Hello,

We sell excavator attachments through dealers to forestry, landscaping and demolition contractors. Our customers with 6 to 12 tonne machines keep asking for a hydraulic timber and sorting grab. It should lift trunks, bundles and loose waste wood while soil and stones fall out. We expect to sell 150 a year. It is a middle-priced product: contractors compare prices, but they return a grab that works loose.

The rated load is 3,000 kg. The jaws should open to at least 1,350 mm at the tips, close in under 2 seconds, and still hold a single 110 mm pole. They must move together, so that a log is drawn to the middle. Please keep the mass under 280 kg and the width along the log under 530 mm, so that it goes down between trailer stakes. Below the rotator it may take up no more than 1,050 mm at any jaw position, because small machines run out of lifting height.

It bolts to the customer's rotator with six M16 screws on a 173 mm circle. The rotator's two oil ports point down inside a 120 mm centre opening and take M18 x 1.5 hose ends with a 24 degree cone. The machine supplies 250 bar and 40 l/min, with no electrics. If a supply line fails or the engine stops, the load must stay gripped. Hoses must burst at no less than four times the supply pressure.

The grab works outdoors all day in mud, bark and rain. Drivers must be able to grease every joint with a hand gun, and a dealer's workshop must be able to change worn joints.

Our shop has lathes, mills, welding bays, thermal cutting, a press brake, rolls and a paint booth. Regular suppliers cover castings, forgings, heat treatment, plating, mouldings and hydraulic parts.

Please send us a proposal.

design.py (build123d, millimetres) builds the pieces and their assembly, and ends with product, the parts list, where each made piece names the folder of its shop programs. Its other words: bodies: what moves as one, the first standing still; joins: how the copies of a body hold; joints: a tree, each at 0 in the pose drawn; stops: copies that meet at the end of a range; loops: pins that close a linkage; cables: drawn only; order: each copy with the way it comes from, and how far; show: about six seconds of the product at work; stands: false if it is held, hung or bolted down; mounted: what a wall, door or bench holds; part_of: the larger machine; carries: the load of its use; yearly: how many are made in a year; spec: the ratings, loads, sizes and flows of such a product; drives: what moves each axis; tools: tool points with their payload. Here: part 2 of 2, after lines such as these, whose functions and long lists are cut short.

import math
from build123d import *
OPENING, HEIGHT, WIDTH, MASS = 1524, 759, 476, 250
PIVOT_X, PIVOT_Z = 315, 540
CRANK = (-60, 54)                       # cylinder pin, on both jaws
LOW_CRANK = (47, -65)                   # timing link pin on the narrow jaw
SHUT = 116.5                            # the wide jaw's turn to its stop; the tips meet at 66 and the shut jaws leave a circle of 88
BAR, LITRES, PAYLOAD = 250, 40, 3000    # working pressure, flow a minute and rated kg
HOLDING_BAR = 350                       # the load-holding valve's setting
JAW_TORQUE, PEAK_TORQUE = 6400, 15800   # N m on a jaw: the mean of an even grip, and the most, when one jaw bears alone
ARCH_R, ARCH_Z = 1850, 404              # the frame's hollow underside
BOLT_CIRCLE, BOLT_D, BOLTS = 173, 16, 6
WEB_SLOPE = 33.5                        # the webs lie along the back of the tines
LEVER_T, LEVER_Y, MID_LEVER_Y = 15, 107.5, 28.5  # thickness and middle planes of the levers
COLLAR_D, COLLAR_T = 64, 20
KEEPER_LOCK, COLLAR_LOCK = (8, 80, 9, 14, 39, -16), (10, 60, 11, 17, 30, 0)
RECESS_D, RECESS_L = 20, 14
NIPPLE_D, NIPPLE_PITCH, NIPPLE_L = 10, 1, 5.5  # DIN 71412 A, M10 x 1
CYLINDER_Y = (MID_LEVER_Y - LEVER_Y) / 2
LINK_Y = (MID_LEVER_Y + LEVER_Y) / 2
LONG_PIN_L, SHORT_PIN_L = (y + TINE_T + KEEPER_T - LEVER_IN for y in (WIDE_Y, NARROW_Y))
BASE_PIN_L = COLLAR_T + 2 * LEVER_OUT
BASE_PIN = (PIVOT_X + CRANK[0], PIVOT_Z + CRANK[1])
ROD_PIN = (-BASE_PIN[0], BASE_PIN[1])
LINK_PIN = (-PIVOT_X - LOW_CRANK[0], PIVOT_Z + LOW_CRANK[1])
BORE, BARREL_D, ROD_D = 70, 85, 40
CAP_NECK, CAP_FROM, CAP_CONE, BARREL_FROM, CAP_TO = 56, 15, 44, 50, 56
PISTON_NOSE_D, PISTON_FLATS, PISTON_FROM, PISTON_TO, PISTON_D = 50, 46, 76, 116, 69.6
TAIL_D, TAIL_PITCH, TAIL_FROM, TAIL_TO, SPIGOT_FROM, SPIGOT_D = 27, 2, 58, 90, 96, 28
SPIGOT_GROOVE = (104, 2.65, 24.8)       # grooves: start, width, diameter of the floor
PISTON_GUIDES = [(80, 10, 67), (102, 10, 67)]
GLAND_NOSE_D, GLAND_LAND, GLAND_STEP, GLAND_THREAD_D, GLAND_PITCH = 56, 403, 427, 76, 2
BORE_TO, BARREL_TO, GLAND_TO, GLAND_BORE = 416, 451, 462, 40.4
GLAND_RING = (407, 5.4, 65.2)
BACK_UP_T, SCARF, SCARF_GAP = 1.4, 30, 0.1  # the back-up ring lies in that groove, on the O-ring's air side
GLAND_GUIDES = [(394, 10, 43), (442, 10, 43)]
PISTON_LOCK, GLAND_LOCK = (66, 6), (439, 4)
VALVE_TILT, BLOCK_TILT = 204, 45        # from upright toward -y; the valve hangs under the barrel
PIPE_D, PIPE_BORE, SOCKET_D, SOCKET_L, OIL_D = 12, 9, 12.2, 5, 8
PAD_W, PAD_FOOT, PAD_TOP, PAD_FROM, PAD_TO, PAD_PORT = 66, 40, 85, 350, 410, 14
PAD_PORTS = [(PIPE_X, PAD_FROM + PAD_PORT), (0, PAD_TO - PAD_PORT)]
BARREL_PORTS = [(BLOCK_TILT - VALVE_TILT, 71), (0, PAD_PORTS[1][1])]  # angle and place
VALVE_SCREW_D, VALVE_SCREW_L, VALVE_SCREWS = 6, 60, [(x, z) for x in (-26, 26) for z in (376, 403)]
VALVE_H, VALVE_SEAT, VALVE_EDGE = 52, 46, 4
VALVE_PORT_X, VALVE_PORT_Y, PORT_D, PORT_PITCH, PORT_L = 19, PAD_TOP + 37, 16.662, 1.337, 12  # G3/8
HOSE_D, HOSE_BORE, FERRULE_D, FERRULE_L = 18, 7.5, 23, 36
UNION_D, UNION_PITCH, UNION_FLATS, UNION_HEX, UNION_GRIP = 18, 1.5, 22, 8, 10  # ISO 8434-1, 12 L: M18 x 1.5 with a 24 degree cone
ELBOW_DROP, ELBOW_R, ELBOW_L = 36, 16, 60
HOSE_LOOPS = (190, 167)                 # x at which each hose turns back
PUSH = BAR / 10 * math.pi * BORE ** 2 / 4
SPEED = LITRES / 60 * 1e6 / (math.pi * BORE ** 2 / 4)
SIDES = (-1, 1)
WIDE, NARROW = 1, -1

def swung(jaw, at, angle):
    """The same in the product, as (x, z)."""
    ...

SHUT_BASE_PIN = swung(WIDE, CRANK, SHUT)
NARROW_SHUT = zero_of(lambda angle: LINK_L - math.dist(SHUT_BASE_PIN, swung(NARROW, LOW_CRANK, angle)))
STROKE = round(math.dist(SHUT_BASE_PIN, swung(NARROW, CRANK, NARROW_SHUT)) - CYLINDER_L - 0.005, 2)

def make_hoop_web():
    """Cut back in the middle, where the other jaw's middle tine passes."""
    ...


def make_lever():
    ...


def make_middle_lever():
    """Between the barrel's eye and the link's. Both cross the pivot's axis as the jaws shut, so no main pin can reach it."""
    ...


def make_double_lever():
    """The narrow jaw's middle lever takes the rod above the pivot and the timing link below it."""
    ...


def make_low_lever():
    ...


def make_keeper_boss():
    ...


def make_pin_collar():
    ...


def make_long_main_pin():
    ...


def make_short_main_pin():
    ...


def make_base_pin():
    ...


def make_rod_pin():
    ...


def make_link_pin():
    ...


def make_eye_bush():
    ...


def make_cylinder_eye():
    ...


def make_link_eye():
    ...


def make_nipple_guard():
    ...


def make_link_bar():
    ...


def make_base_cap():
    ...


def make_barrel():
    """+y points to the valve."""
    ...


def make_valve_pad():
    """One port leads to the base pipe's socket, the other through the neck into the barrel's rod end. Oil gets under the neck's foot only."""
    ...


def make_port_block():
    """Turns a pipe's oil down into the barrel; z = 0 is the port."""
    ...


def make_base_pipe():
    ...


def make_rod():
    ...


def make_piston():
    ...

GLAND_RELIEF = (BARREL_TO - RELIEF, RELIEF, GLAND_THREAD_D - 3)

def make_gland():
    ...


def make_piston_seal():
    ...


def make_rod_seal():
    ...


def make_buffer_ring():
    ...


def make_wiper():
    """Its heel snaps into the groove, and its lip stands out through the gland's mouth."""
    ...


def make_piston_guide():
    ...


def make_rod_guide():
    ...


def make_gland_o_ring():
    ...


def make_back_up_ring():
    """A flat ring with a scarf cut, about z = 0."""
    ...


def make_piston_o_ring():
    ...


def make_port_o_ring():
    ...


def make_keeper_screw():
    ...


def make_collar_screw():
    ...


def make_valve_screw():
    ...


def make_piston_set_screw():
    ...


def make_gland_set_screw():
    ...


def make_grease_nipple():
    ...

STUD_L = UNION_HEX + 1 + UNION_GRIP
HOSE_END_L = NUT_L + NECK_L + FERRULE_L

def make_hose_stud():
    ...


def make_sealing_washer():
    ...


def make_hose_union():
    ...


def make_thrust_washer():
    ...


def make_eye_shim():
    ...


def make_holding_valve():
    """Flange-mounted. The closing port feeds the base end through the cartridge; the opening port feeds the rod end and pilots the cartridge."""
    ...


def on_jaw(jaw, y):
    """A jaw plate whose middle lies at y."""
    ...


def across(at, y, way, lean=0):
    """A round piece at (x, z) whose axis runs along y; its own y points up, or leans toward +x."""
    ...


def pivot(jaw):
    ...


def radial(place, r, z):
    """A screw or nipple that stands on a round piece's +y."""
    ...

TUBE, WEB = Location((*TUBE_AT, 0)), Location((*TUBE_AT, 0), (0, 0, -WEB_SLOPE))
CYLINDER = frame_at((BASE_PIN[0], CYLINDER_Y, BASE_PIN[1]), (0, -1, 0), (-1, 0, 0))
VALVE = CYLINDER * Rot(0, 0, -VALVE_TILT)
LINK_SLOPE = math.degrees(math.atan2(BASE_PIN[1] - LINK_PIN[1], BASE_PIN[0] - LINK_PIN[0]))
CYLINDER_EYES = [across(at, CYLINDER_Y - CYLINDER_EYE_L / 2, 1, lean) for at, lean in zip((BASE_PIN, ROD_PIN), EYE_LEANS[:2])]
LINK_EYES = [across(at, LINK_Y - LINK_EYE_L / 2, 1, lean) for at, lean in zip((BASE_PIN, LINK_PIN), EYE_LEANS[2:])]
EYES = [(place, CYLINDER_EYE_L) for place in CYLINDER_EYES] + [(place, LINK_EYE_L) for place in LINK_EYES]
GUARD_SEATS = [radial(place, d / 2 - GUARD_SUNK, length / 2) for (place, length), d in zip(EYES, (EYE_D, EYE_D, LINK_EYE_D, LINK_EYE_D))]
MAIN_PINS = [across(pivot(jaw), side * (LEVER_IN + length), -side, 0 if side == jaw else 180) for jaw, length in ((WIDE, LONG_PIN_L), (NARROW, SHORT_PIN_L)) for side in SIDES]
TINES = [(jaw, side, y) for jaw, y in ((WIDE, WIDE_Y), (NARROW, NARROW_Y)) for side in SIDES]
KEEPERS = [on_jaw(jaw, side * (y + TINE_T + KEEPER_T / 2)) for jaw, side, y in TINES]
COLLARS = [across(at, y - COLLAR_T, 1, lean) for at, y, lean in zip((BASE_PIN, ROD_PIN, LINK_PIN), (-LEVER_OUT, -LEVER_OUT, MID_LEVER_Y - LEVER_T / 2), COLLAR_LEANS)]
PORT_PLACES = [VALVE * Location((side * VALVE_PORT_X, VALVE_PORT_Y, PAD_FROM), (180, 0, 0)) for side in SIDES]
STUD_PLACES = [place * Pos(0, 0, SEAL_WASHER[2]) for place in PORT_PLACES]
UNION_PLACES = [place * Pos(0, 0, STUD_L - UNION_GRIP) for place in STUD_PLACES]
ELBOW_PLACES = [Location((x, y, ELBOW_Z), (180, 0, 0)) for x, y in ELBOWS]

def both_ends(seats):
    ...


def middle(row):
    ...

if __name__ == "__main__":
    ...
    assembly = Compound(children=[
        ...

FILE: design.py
        on_jaw(NARROW, 0) * WEB * Rot(90, 0, 0) * make_hoop_web(),  # Hoop web-1
        *[on_jaw(jaw, y) * make_lever() for jaw, y in ((WIDE, -LEVER_Y), (WIDE, LEVER_Y), (NARROW, -LEVER_Y))],  # Lever
        on_jaw(WIDE, MID_LEVER_Y) * make_middle_lever(),  # Middle lever-1
        on_jaw(NARROW, MID_LEVER_Y) * make_double_lever(),  # Double lever-1
        on_jaw(NARROW, LEVER_Y) * make_low_lever(),  # Low lever-1
        *[place * make_keeper_boss() for place in KEEPERS],  # Keeper boss
        *[across(pivot(jaw), side * y, -side) * make_thrust_washer() for jaw, side, y in TINES],  # Thrust washer
        *[across(BASE_PIN, y + way * LEVER_T / 2, way) * make_eye_shim() for y, way in ((-LEVER_Y, 1), (MID_LEVER_Y, -1), (MID_LEVER_Y, 1), (LEVER_Y, -1))],  # Eye shim
        *[place * make_pin_collar() for place in COLLARS],  # Pin collar
        *[place * make_long_main_pin() for place in MAIN_PINS[:2]],  # Long main pin
        *[place * make_short_main_pin() for place in MAIN_PINS[2:]],  # Short main pin
        COLLARS[0] * make_base_pin(),  # Base pin-1
        COLLARS[1] * make_rod_pin(),  # Rod pin-1
        COLLARS[2] * make_link_pin(),  # Link pin-1
        *[radial(place * Pos(KEEPER_LOCK[5], 0, 0), KEEPER_LOCK[4], 0) * make_keeper_screw() for place in KEEPERS],  # Keeper screw
        *[radial(place, COLLAR_LOCK[4], COLLAR_T / 2) * make_collar_screw() for place in COLLARS],  # Collar screw
        *[place * make_grease_nipple() for place in [p * Location((0, 0, RECESS_L), (180, 0, 0)) for p in MAIN_PINS] + GUARD_SEATS],  # Grease nipple

        *[place * make_cylinder_eye() for place in CYLINDER_EYES],  # Cylinder eye
        *[place * make_link_eye() for place in LINK_EYES],  # Link eye
        *[place * make_nipple_guard() for place in GUARD_SEATS],  # Nipple guard
        *[place * make_eye_bush() for place in both_ends(EYES)],  # Eye bush
        Location((LINK_PIN[0], LINK_Y, LINK_PIN[1]), (90, 0, LINK_SLOPE)) * make_link_bar(),  # Link bar-1

        CYLINDER * make_base_cap(),  # Base cap-1
        VALVE * make_barrel(),  # Barrel-1
        VALVE * make_valve_pad(),  # Valve pad-1
        CYLINDER * Location((0, 0, BARREL_PORTS[0][1]), (0, 0, -BLOCK_TILT)) * Rot(0, 180, 0) * make_port_block(),  # Port block-1
        VALVE * make_base_pipe(),  # Base pipe-1
        VALVE * make_holding_valve(),  # Holding valve-1
        *[VALVE * Location((x, PAD_TOP + 0.75, z), (90, 0, 0)) * make_port_o_ring() for x, z in PAD_PORTS],  # Port O-ring
        *[radial(VALVE * Pos(x, 0, 0), PAD_TOP + VALVE_SEAT, z) * make_valve_screw() for x, z in VALVE_SCREWS],  # Valve screw
        *[place * make_sealing_washer() for place in PORT_PLACES],  # Sealing washer
        *[place * make_hose_stud() for place in STUD_PLACES],  # Hose stud
        *[place * make_hose_union() for place in UNION_PLACES],  # Hose union
        CYLINDER * make_gland(),  # Gland-1
        middle(GLAND_RING) * Pos(0, 0, -BACK_UP_T / 2) * make_gland_o_ring(),  # Gland O-ring-1
        middle(GLAND_RING) * Pos(0, 0, (GLAND_RING[1] - BACK_UP_T) / 2) * make_back_up_ring(),  # Back-up ring-1
        *[middle(row) * make_rod_guide() for row in GLAND_GUIDES],  # Rod guide
        CYLINDER * make_buffer_ring(),  # Buffer ring-1
        CYLINDER * make_rod_seal(),  # Rod seal-1
        CYLINDER * make_wiper(),  # Wiper-1
        radial(VALVE * Rot(0, 0, 180), GLAND_THREAD_D / 2 + GLAND_LOCK[1], GLAND_LOCK[0]) * make_gland_set_screw(),  # Gland set screw-1
        CYLINDER * make_rod(),  # Rod-1
        CYLINDER * make_piston(),  # Piston-1
        CYLINDER * make_piston_seal(),  # Piston seal-1
        *[middle(row) * make_piston_guide() for row in PISTON_GUIDES],  # Piston guide
        middle(SPIGOT_GROOVE) * make_piston_o_ring(),  # Piston O-ring-1
        radial(CYLINDER, TAIL_D / 2 + 10, PISTON_LOCK[0]) * make_piston_set_screw(),  # Piston set screw-1
    ])


# ================================================================ product
def copies(name, *numbers):
    return [f"{name}-{n}" for n in numbers or (1,)]


def made(material, finish, *names):
    return {name: {"folder": name.lower().replace(" ", "_"), "material": material, "finish": finish} for name in names}


def thread(male, d, pitch, start, end):
    return {"male": male, "d": d, "pitch": pitch, "from": list(start), "to": list(end)}


def point(place, *at):
    return [round(v, 2) for v in (place * Pos(*at)).position]


def way(place, *along):
    return [round(v, 4) for v in (place * Pos(*along)).position - place.position]


def welds(first, *others):
    return [[first, other, "weld"] for other in others]


def put(names, source=None, travel=60, **more):
    return {"put": [names] if isinstance(names, str) else names, **({"from": list(source), "travel": travel} if source else {}), **more}


def group(name, *steps):
    return {"group": name, "steps": list(steps)}


def from_sides(name, travel=60, first=1):
    """A pair of copies, each from its own side."""
    return [put(f"{name}-{first + k}", (0, side, 0), travel) for k, side in enumerate(SIDES)]


def eye_steps(n):
    """Bushes and nipple of one eye, after welding and painting."""
    return [*from_sides("Eye bush", 40, 2 * n - 1), put(f"Grease nipple-{n + 4}", way(EYES[n - 1][0], 0, 1, 0), 30)]


def guard_step(n):
    return put(f"Nipple guard-{n}", way(EYES[n - 1][0], 0, 1, 0), 30)


def eye_swing(far_pin, slope):
    """How far an eye turns on the base pin while the jaws shut; far_pin holds its other end on the narrow jaw."""
    x, z = swung(NARROW, far_pin, NARROW_SHUT)
    return SHUT + math.degrees(math.atan2(SHUT_BASE_PIN[1] - z, SHUT_BASE_PIN[0] - x)) - slope


def hose(n, apex):
    """From the rotator's port under the top plate, down round a loop between barrel and link that rolls as the barrel travels, to the valve."""
    start, end = point(ELBOW_PLACES[n], ELBOW_L, 0, ELBOW_DROP), point(UNION_PLACES[n], 0, 0, HOSE_END_L)
    fall = [0, end[1] - start[1], end[2] - start[2]]
    r = math.hypot(*fall) / 2
    return {"d": HOSE_D, "finish": "black rubber", "through": [
        ["frame", start, RIGHT], ["frame", [apex - r, start[1], start[2]], RIGHT],
        ["frame", [apex, start[1] + fall[1] / 2, start[2] + fall[2] / 2], [v / (2 * r) for v in fall]], ["barrel", end, LEFT]]}


S355, WEAR, YELLOW, BLACK = "structural steel S355", "wear steel 450 HB", "#d99e14 paint", "black paint"
UP, DOWN, RIGHT, LEFT = (0, 0, 1), (0, 0, -1), (1, 0, 0), (-1, 0, 0)
DOWN_WEB = [(jaw * math.cos(math.radians(WEB_SLOPE)), 0, -math.sin(math.radians(WEB_SLOPE))) for jaw in (WIDE, NARROW)]
VALVE_UP = way(VALVE, 0, 1, 0)
NARROW_SWING, BARREL_SWING, LINK_SWING = (math.ceil(100 * angle) / 100 for angle in (NARROW_SHUT, eye_swing(CRANK, 0), eye_swing(LOW_CRANK, LINK_SLOPE)))

pieces = {
    **made(S355, YELLOW, "Side plate", "Top plate", "End plate", "Belly plate", "Long boss", "Short boss", "Wide gusset", "Narrow gusset",
           "Wide tube", "Narrow tube", "Arched web", "Hoop web", "Keeper boss", "Pin collar"),
    **made(S355, "steel", "Rotator flange"),
    **made(WEAR, YELLOW, "Wide tine", "Narrow tine", "Middle tine", "Long doubler", "Short doubler", "Inner doubler"),
    **made(WEAR, YELLOW, "Lever", "Middle lever", "Double lever", "Low lever"),  # nested in the tines' plate, whose hardness keeps the pin seats round
    **made("alloy steel 42CrMo4", YELLOW, "Long main pin", "Short main pin"),
    **made("alloy steel 42CrMo4", "blackened steel", "Base pin", "Rod pin", "Link pin"),
    **made("case-hardening steel 16MnCr5", "blackened steel", "Main bush", "Eye bush"),
    **made(S355, BLACK, "Cylinder eye", "Link eye", "Nipple guard", "Link bar", "Base cap", "Barrel", "Valve pad", "Port block", "Base pipe"),
    **made(S355, "chrome", "Rod"),
    **made("ductile iron", "iron", "Piston"),
    **made("ductile iron", BLACK, "Gland"),
    "Holding valve": {"bought": f"load-holding valve, flange mounted, G3/8, rated 420 bar, set to {HOLDING_BAR}, 60 l/min", "material": "steel", "finish": BLACK, "grams": 1400,
                      "threads": [thread(False, PORT_D, PORT_PITCH, (s * VALVE_PORT_X, VALVE_PORT_Y, PAD_FROM), (s * VALVE_PORT_X, VALVE_PORT_Y, PAD_FROM + PORT_L + 3)) for s in SIDES]},
    "Hose stud": {"bought": "stud coupling ISO 8434-1 12 L, G3/8 to M18x1.5 with 24 degree taper seat, 400 bar", "material": "steel", "finish": "zinc steel", "grams": 55,
                  "threads": [thread(True, PORT_D, PORT_PITCH, (0, 0, 0), (0, 0, -PORT_L)), thread(True, UNION_D, UNION_PITCH, (0, 0, UNION_HEX), (0, 0, STUD_L))]},
    "Sealing washer": {"bought": "copper sealing washer DIN 7603 A 17x23x1.5", "material": "copper", "finish": "copper", "grams": 2.5},
    "Hose union": {"bought": "crimped hose end DN10, straight, swivel nut M18x1.5, sealing cone with O-ring, 400 bar", "material": "steel", "finish": "zinc steel", "grams": 110,
                   "threads": [thread(False, UNION_D, UNION_PITCH, (0, 0, 0), (0, 0, UNION_GRIP))]},
    "Hose elbow": {"bought": "crimped hose end DN10, 90 degrees, swivel nut M18x1.5, sealing cone with O-ring, 400 bar", "material": "steel", "finish": "zinc steel", "grams": 130,
                   "threads": [thread(False, UNION_D, UNION_PITCH, (0, 0, 0), (0, 0, UNION_GRIP))], "hosted": True},  # screws onto the rotator
    "Thrust washer": {"bought": "hardened shim washer DIN 988 50x62x2", "material": "steel", "finish": "blackened steel", "grams": 16},
    "Eye shim": {"bought": "hardened shim washer DIN 988 40x50x1.5", "material": "steel", "finish": "blackened steel", "grams": 8},
    "Grease nipple": {"bought": "grease nipple DIN 71412 A M10x1", "material": "steel", "finish": "zinc steel", "grams": 6,
                      "threads": [thread(True, NIPPLE_D, NIPPLE_PITCH, (0, 0, 0), (0, 0, -NIPPLE_L))]},
    "Piston seal": {"bought": "polyurethane piston seal 70x59x4.2, 400 bar", "material": "TPU", "finish": "blue plastic", "grams": 7},
    "Rod seal": {"bought": "polyurethane rod seal 40x50x8, 400 bar", "material": "TPU", "finish": "blue plastic", "grams": 6},
    "Buffer ring": {"bought": "polyurethane buffer seal 40x50.7x4.2", "material": "TPU", "finish": "blue plastic", "grams": 3},
    "Wiper": {"bought": "rod wiper ISO 6195 A 40x48x5/7.5", "material": "rubber NBR", "finish": "black rubber", "grams": 3},
    "Piston guide": {"bought": "split guide ring 70x67x9.7", "material": "PTFE", "finish": "brown plastic", "grams": 8, "flexible": True},
    "Rod guide": {"bought": "split guide ring 40x43x9.7", "material": "PTFE", "finish": "brown plastic", "grams": 5, "flexible": True},
    "Gland O-ring": {"bought": "ORING 65x3", "material": "rubber NBR"},  # all O-rings are 90 Shore
    "Back-up ring": {"bought": "scarf-cut back-up ring 65.2x70x1.4", "material": "PTFE", "finish": "white plastic", "grams": 1.5, "flexible": True},
    "Piston O-ring": {"bought": "ORING 25x2", "material": "rubber NBR"},
    "Port O-ring": {"bought": "ORING 10x2", "material": "rubber NBR"},
    "Keeper screw": {"bought": "ISO4762 M8x80"},
    "Collar screw": {"bought": "ISO4762 M10x60"},
    "Valve screw": {"bought": "ISO4762 M6x60"},
    "Piston set screw": {"bought": "ISO4026 M6x10"},
    "Gland set screw": {"bought": "ISO4026 M4x4"},
}
pieces["Rod"]["threads"] = [thread(True, TAIL_D, TAIL_PITCH, (0, 0, TAIL_FROM), (0, 0, TAIL_TO))]
pieces["Piston"]["threads"] = [thread(False, TAIL_D, TAIL_PITCH, (0, 0, CAP_TO), (0, 0, TAIL_TO))]
pieces["Gland"]["threads"] = [thread(True, GLAND_THREAD_D, GLAND_PITCH, (0, 0, GLAND_STEP), (0, 0, GLAND_RELIEF[0]))]
pieces["Barrel"]["threads"] = [thread(False, GLAND_THREAD_D, GLAND_PITCH, (0, 0, GLAND_STEP - 1), (0, 0, BARREL_TO))]

FRAME_BOSSES = [*copies("Long boss", 1, 2), *copies("Short boss", 1, 2)]
GUSSETS = [*copies("Wide gusset", 1, 2), *copies("Narrow gusset", 1, 2)]
EYE_COPIES = [*copies("Cylinder eye", 1, 2), *copies("Link eye", 1, 2)]
FRAME = [*copies("Side plate", 1, 2), "Top plate-1", "Rotator flange-1", *copies("End plate", 1, 2), "Belly plate-1",
         *FRAME_BOSSES, *GUSSETS, *copies("Main bush", *range(1, 9)), *copies("Hose elbow", 1, 2)]
WIDE_LEVERS, NARROW_LEVERS = ["Lever-1", "Middle lever-1", "Lever-2"], ["Lever-3", "Double lever-1", "Low lever-1"]
WIDE_JAW = ["Wide tube-1", *copies("Wide tine", 1, 2), "Middle tine-1", *copies("Long doubler", 1, 2), *copies("Arched web", 1, 2), *WIDE_LEVERS,
            *copies("Keeper boss", 1, 2), *copies("Thrust washer", 1, 2), *copies("Eye shim", 1, 2, 3, 4), "Pin collar-1", "Base pin-1", "Collar screw-1"]
NARROW_JAW = ["Narrow tube-1", *copies("Narrow tine", 1, 2), *copies("Short doubler", 1, 2), *copies("Inner doubler", 1, 2), "Hoop web-1", *NARROW_LEVERS,
              *copies("Keeper boss", 3, 4), *copies("Thrust washer", 3, 4), *copies("Pin collar", 2, 3), "Rod pin-1", "Link pin-1", *copies("Collar screw", 2, 3)]
BARREL = ["Barrel-1", "Base cap-1", "Cylinder eye-1", "Nipple guard-1", *copies("Eye bush", 1, 2), "Grease nipple-5", "Valve pad-1", "Port block-1",
          "Base pipe-1", "Holding valve-1", *copies("Port O-ring", 1, 2), *copies("Valve screw", 1, 2, 3, 4), *copies("Hose stud", 1, 2), *copies("Hose union", 1, 2),
          *copies("Sealing washer", 1, 2), "Gland-1", "Gland O-ring-1", "Back-up ring-1", *copies("Rod guide", 1, 2), "Buffer ring-1", "Rod seal-1", "Wiper-1", "Gland set screw-1"]
ROD = ["Rod-1", "Cylinder eye-2", "Nipple guard-2", *copies("Eye bush", 3, 4), "Grease nipple-6", "Piston-1", "Piston seal-1", *copies("Piston guide", 1, 2),
       "Piston O-ring-1", "Piston set screw-1"]
LINK = ["Link bar-1", *copies("Link eye", 1, 2), *copies("Nipple guard", 3, 4), *copies("Eye bush", 5, 6, 7, 8), *copies("Grease nipple", 7, 8)]
LIFT = 22  # a jaw's collar is lifted over the frame's boss on its way in

# Supply: two oil lines from the carrier's grab valve, 250 bar and 40 l/min, to the rotator, whose two ports point down through the flange's hole.
# The grab's two hoses screw straight onto them; they are drawn up through the hole for that, before the rotator is bolted down.
# Hose 1 closes: load-holding valve, base pipe, base end. Hose 2 opens: valve (which it pilots open), rod end.
# Both are DN10 compact two-wire hose with an abrasion cover: 280 bar working, 1120 bar burst, least bend radius 65; lying free, the loops keep 67 or more on their inside.
# The carrier's spool and safety lever stop the motion; there are no electrics.
product = {
    "name": "Hydraulic timber and sorting grab",
    "yearly": 150,
    "part_of": "excavator",
    "stands": False,
    "mounted": ["Rotator flange-1"],
    "pieces": pieces,
    "bodies": {
        "frame": FRAME,
        "wide jaw": [*WIDE_JAW, *copies("Long main pin", 1, 2), *copies("Keeper screw", 1, 2), *copies("Grease nipple", 1, 2)],
        "narrow jaw": [*NARROW_JAW, *copies("Short main pin", 1, 2), *copies("Keeper screw", 3, 4), *copies("Grease nipple", 3, 4)],
        "barrel": BARREL,
        "rod": ROD,
        "timing link": LINK,
    },
    # MAG fillets of throat 8 round the cross tubes, along the levers and at the link's eyes, 6 elsewhere; TIG fillets on the oil line; a butt weld at the base cap.
    # The fillet round the valve pad's neck has a throat of 6. The seams of keepers and collars stop 5 short of both mouths of the lock hole.
    # Side plate to top plate: welded through from the bevel inside, with a fillet of leg 4 on the ledge outside. The end plates have open corner welds.
    # The flange is groove welded from below and sealed on top before it is faced. The beads are not drawn
    "joins": [
        *[w for n in (1, 2) for w in welds(f"Side plate-{n}", "Top plate-1", "Belly plate-1", *copies("End plate", 1, 2), *FRAME_BOSSES[n - 1::2], *GUSSETS[n - 1::2])],
        *[[boss, rib, "weld"] for boss, rib in zip(FRAME_BOSSES, GUSSETS)],
        *welds("Top plate-1", "Rotator flange-1", *copies("End plate", 1, 2)),
        *welds("Wide tube-1", *copies("Wide tine", 1, 2), "Middle tine-1", *copies("Arched web", 1, 2), *WIDE_LEVERS),
        *welds("Arched web-1", "Middle tine-1", WIDE_LEVERS[0]), *welds("Arched web-2", "Middle tine-1", *WIDE_LEVERS[1:]),
        *[w for n in (1, 2) for w in welds(f"Wide tine-{n}", f"Long doubler-{n}", f"Arched web-{n}", f"Keeper boss-{n}")],
        *welds("Narrow tube-1", *copies("Narrow tine", 1, 2), "Hoop web-1", *NARROW_LEVERS), *welds("Hoop web-1", *NARROW_LEVERS),
        *[w for n in (1, 2) for w in welds(f"Narrow tine-{n}", f"Short doubler-{n}", f"Inner doubler-{n}", "Hoop web-1", f"Keeper boss-{n + 2}")],
        *welds("Lever-1", "Pin collar-1"), *welds("Lever-3", "Pin collar-2"), *welds("Double lever-1", "Pin collar-3"),
        *welds("Link bar-1", *copies("Link eye", 1, 2)), *welds("Base cap-1", "Cylinder eye-1", "Barrel-1"), *welds("Rod-1", "Cylinder eye-2"),
        *welds("Barrel-1", "Valve pad-1", "Port block-1"), *welds("Base pipe-1", "Valve pad-1", "Port block-1"),
        *[[name, f"Nipple guard-{k + 1}", "weld"] for k, name in enumerate(EYE_COPIES)],
        *[[f"Main bush-{k + 1}", FRAME_BOSSES[k // 2], "press"] for k in range(8)],
        *[[f"Eye bush-{k + 1}", EYE_COPIES[k // 2], "press"] for k in range(8)],
    ],
    "joints": [
        {"name": "wide jaw", "type": "hinge", "on": "frame", "moves": "wide jaw", "at": [PIVOT_X, 0, PIVOT_Z], "axis": [0, 1, 0], "range": [0, SHUT]},
        {"name": "narrow jaw", "type": "hinge", "on": "frame", "moves": "narrow jaw", "at": [-PIVOT_X, 0, PIVOT_Z], "axis": [0, -1, 0], "range": [0, NARROW_SWING]},
        {"name": "barrel eye", "type": "hinge", "on": "wide jaw", "moves": "barrel", "at": [BASE_PIN[0], CYLINDER_Y, BASE_PIN[1]], "axis": [0, -1, 0], "range": [0, BARREL_SWING]},
        {"name": "link eye", "type": "hinge", "on": "wide jaw", "moves": "timing link", "at": [BASE_PIN[0], LINK_Y, BASE_PIN[1]], "axis": [0, -1, 0], "range": [0, LINK_SWING]},
        {"name": "cylinder", "type": "slide", "on": "barrel", "moves": "rod", "at": point(CYLINDER, 0, 0, PISTON_TO), "axis": [-1, 0, 0], "range": [0, STROKE]},
    ],
    "loops": [
        {"between": ["rod", "narrow jaw"], "at": [ROD_PIN[0], CYLINDER_Y, ROD_PIN[1]], "axis": [0, 1, 0]},
        {"between": ["timing link", "narrow jaw"], "at": [LINK_PIN[0], LINK_Y, LINK_PIN[1]], "axis": [0, 1, 0]},
    ],
    # The stroke's end limits opening. Shut, the levers' heels of both jaws land on the belly plate's ends, with the piston still 5 off the gland.
    "stops": [{"joint": "cylinder", "at": 0, "between": ["Piston-1", "Base cap-1"]},
              *[{"joint": "cylinder", "at": STROKE, "between": [heel, "Belly plate-1"]} for heel in ("Middle lever-1", "Double lever-1")]],
    # The push shuts the jaws; the rod side opens them with 65 kN. There is no brake: the load-holding valve traps the oil in the base end
    "drives": [{"joint": "cylinder", "by": ["Barrel-1", "Rod-1"], "rated": round(PUSH), "peak": round(PUSH), "speed": round(SPEED), "brake": True}],
    # The tool point is the middle of the grip, under the belly that the load is clamped to. The rating goes by the load's diameter, since it wedges the tines apart:
    # without friction 250 bar clamps 1400 kg at 100, 1700 at 200, 2000 at 320, 3000 from 440 to 550, 2000 at 650 and 950 at 800; the valve, set to 350, holds 1.4 times that.
    "tools": [{"on": "Belly plate-1", "at": [0, 0, ARCH_Z - 240], "payload_kg": PAYLOAD}],
    "carries": [{"on": [*copies("Wide tine", 1, 2), "Middle tine-1", *copies("Narrow tine", 1, 2)], "newtons": round(9.81 * PAYLOAD)}],
    "cables": [hose(n, apex) for n, apex in enumerate(HOSE_LOOPS)],
    # Each weldment is welded on dummy pins, bored in line and painted before its bushes go in. Every screw is fitted with thread locker.
    # A hose comes crimped to its union and its elbow, and goes in with the cylinder; its ends are two steps here
    "order": [
        group("frame weldment",
              put("Top plate-1"), put("Rotator flange-1", UP), *from_sides("Side plate"),
              put("End plate-1", RIGHT), put("End plate-2", LEFT), put("Belly plate-1", DOWN),
              *from_sides("Long boss", 100), *from_sides("Short boss", 100), *from_sides("Wide gusset"), *from_sides("Narrow gusset"),
              *[put(f"Main bush-{2 * k + end + 1}", (0, side * SIDES[end], 0), 40) for k, side in enumerate(SIDES * 2) for end in (0, 1)]),
        put("@frame weldment"),
        group("wide side",
              put("Wide tube-1"), put(WIDE_LEVERS[1:], (0, 1, 0), 200), put(["Middle tine-1", "Lever-1"], (0, -1, 0), 240), put(copies("Arched web", 1, 2), DOWN_WEB[0]),
              *from_sides("Wide tine"), *from_sides("Long doubler"), *from_sides("Keeper boss"), put("Pin collar-1", (0, -1, 0), 30),
              group("link", put("Link bar-1"), put("Link eye-1", RIGHT), put("Link eye-2", LEFT), guard_step(3), guard_step(4), *eye_steps(3), *eye_steps(4)),
              put("@link", LEFT, 100),
              group("cylinder",
                    put("Barrel-1"),
                    group("oil line", put("Valve pad-1"), put("Base pipe-1", RIGHT), put("Port block-1", RIGHT)),
                    put("@oil line", RIGHT, 400), put("Base cap-1", RIGHT), put("Cylinder eye-1", RIGHT), guard_step(1), *eye_steps(1),
                    group("rod set",
                          put("Rod-1"), put("Cylinder eye-2", LEFT), guard_step(2), *eye_steps(2),
                          group("gland set", put("Gland-1"), put("Rod guide-1", RIGHT), put("Buffer ring-1", RIGHT), put("Rod seal-1", LEFT), put("Rod guide-2", LEFT),
                                put("Wiper-1", LEFT), put("Back-up ring-1", RIGHT), put("Gland O-ring-1", RIGHT)),
                          put("@gland set", RIGHT, 420), put("Piston O-ring-1", RIGHT),
                          group("piston set", put("Piston-1"), put("Piston seal-1", LEFT), put("Piston guide-1", RIGHT), put("Piston guide-2", LEFT)),
                          put("@piston set", RIGHT, 70), put("Piston set screw-1", UP, 20)),
                    put("@rod set", LEFT, 400), put("Gland set screw-1", way(VALVE, 0, -1, 0), 20),
                    put(copies("Port O-ring", 1, 2), VALVE_UP, 20), put("Holding valve-1", VALVE_UP), put(copies("Valve screw", 1, 2, 3, 4), VALVE_UP, 70),
                    *[put(copies(name, 1, 2), RIGHT, 20) for name in ("Sealing washer", "Hose stud", "Hose union")]),
              put("@cylinder", LEFT, 100), put(copies("Eye shim", 1, 2, 3, 4), UP, 80),
              put("Base pin-1", (0, 1, 0), BASE_PIN_L + 10), put("Collar screw-1", way(COLLARS[0], 0, 1, 0), 70)),
        put("@wide side", path=[[0, 0, LIFT], [780, 0, 0]]),
        group("narrow side",
              put("Narrow tube-1"), put(NARROW_LEVERS, (0, 1, 0), 300), put("Hoop web-1", DOWN_WEB[1]),
              *from_sides("Narrow tine"), *from_sides("Short doubler"), put("Inner doubler-1", (0, 1, 0)), put("Inner doubler-2", (0, -1, 0)),
              *from_sides("Keeper boss", 60, 3), put(copies("Pin collar", 2, 3), (0, -1, 0), 30)),
        put("@narrow side", path=[[0, 0, LIFT], [-260, 0, 0]]),
        put(copies("Thrust washer", 1, 2, 3, 4), UP, 100), *from_sides("Long main pin", LONG_PIN_L + 10), *from_sides("Short main pin", SHORT_PIN_L + 10),
        put(copies("Keeper screw", 1, 2, 3, 4), UP, 90), *from_sides("Grease nipple", 30), *from_sides("Grease nipple", 30, 3),
        put("Link pin-1", (0, 1, 0), 220), put("Collar screw-3", way(COLLARS[2], 0, 1, 0), 70),
        put(copies("Hose elbow", 1, 2), path=[[0, 0, -28], [400, 0, 0]]),
        # For the last pin the jaws are swung shut and the rod is drawn out, so that it stands beyond the frame's nose; here it is put as drawn
        put("Rod pin-1", (0, 1, 0), 360), put("Collar screw-2", way(COLLARS[1], 0, 1, 0), 70),
    ],
    "show": [{"move": {"cylinder": 175}, "seconds": 1.4}, {"move": {"cylinder": STROKE}, "seconds": 1.2}, {"move": {"cylinder": 120}, "seconds": 1.2},
             {"move": {"cylinder": 220}, "seconds": 0.8}, {"move": {"cylinder": 0}, "seconds": 1.6}],
    "spec": {
        "size": [None, WIDTH, HEIGHT], "grams": 1000 * MASS, "mates": [["Rotator flange-1", f"PCD {BOLT_CIRCLE}"]],
        "work": [{"drive": "cylinder", "by": "fluid", "out": "wide jaw", "travel": SHUT, "newtons": JAW_TORQUE * 1000, "rated": round(PUSH)}],
        "loads": [{"in": "Barrel-1", "bar": HOLDING_BAR}, *[{"joint": joint, "newton_metres": PEAK_TORQUE} for joint in ("wide jaw", "narrow jaw")]],
        "flows": [{"of": "hydraulic oil", "bar": BAR, "in": point(union, 0, 0, HOSE_END_L - 5), "out": point(VALVE * Rot(0, 0, -angle), 0, BORE / 2 - 3, z), "bore": OIL_D - 1}
                  for union, (angle, z) in zip(UNION_PLACES, BARREL_PORTS)],
    },
}
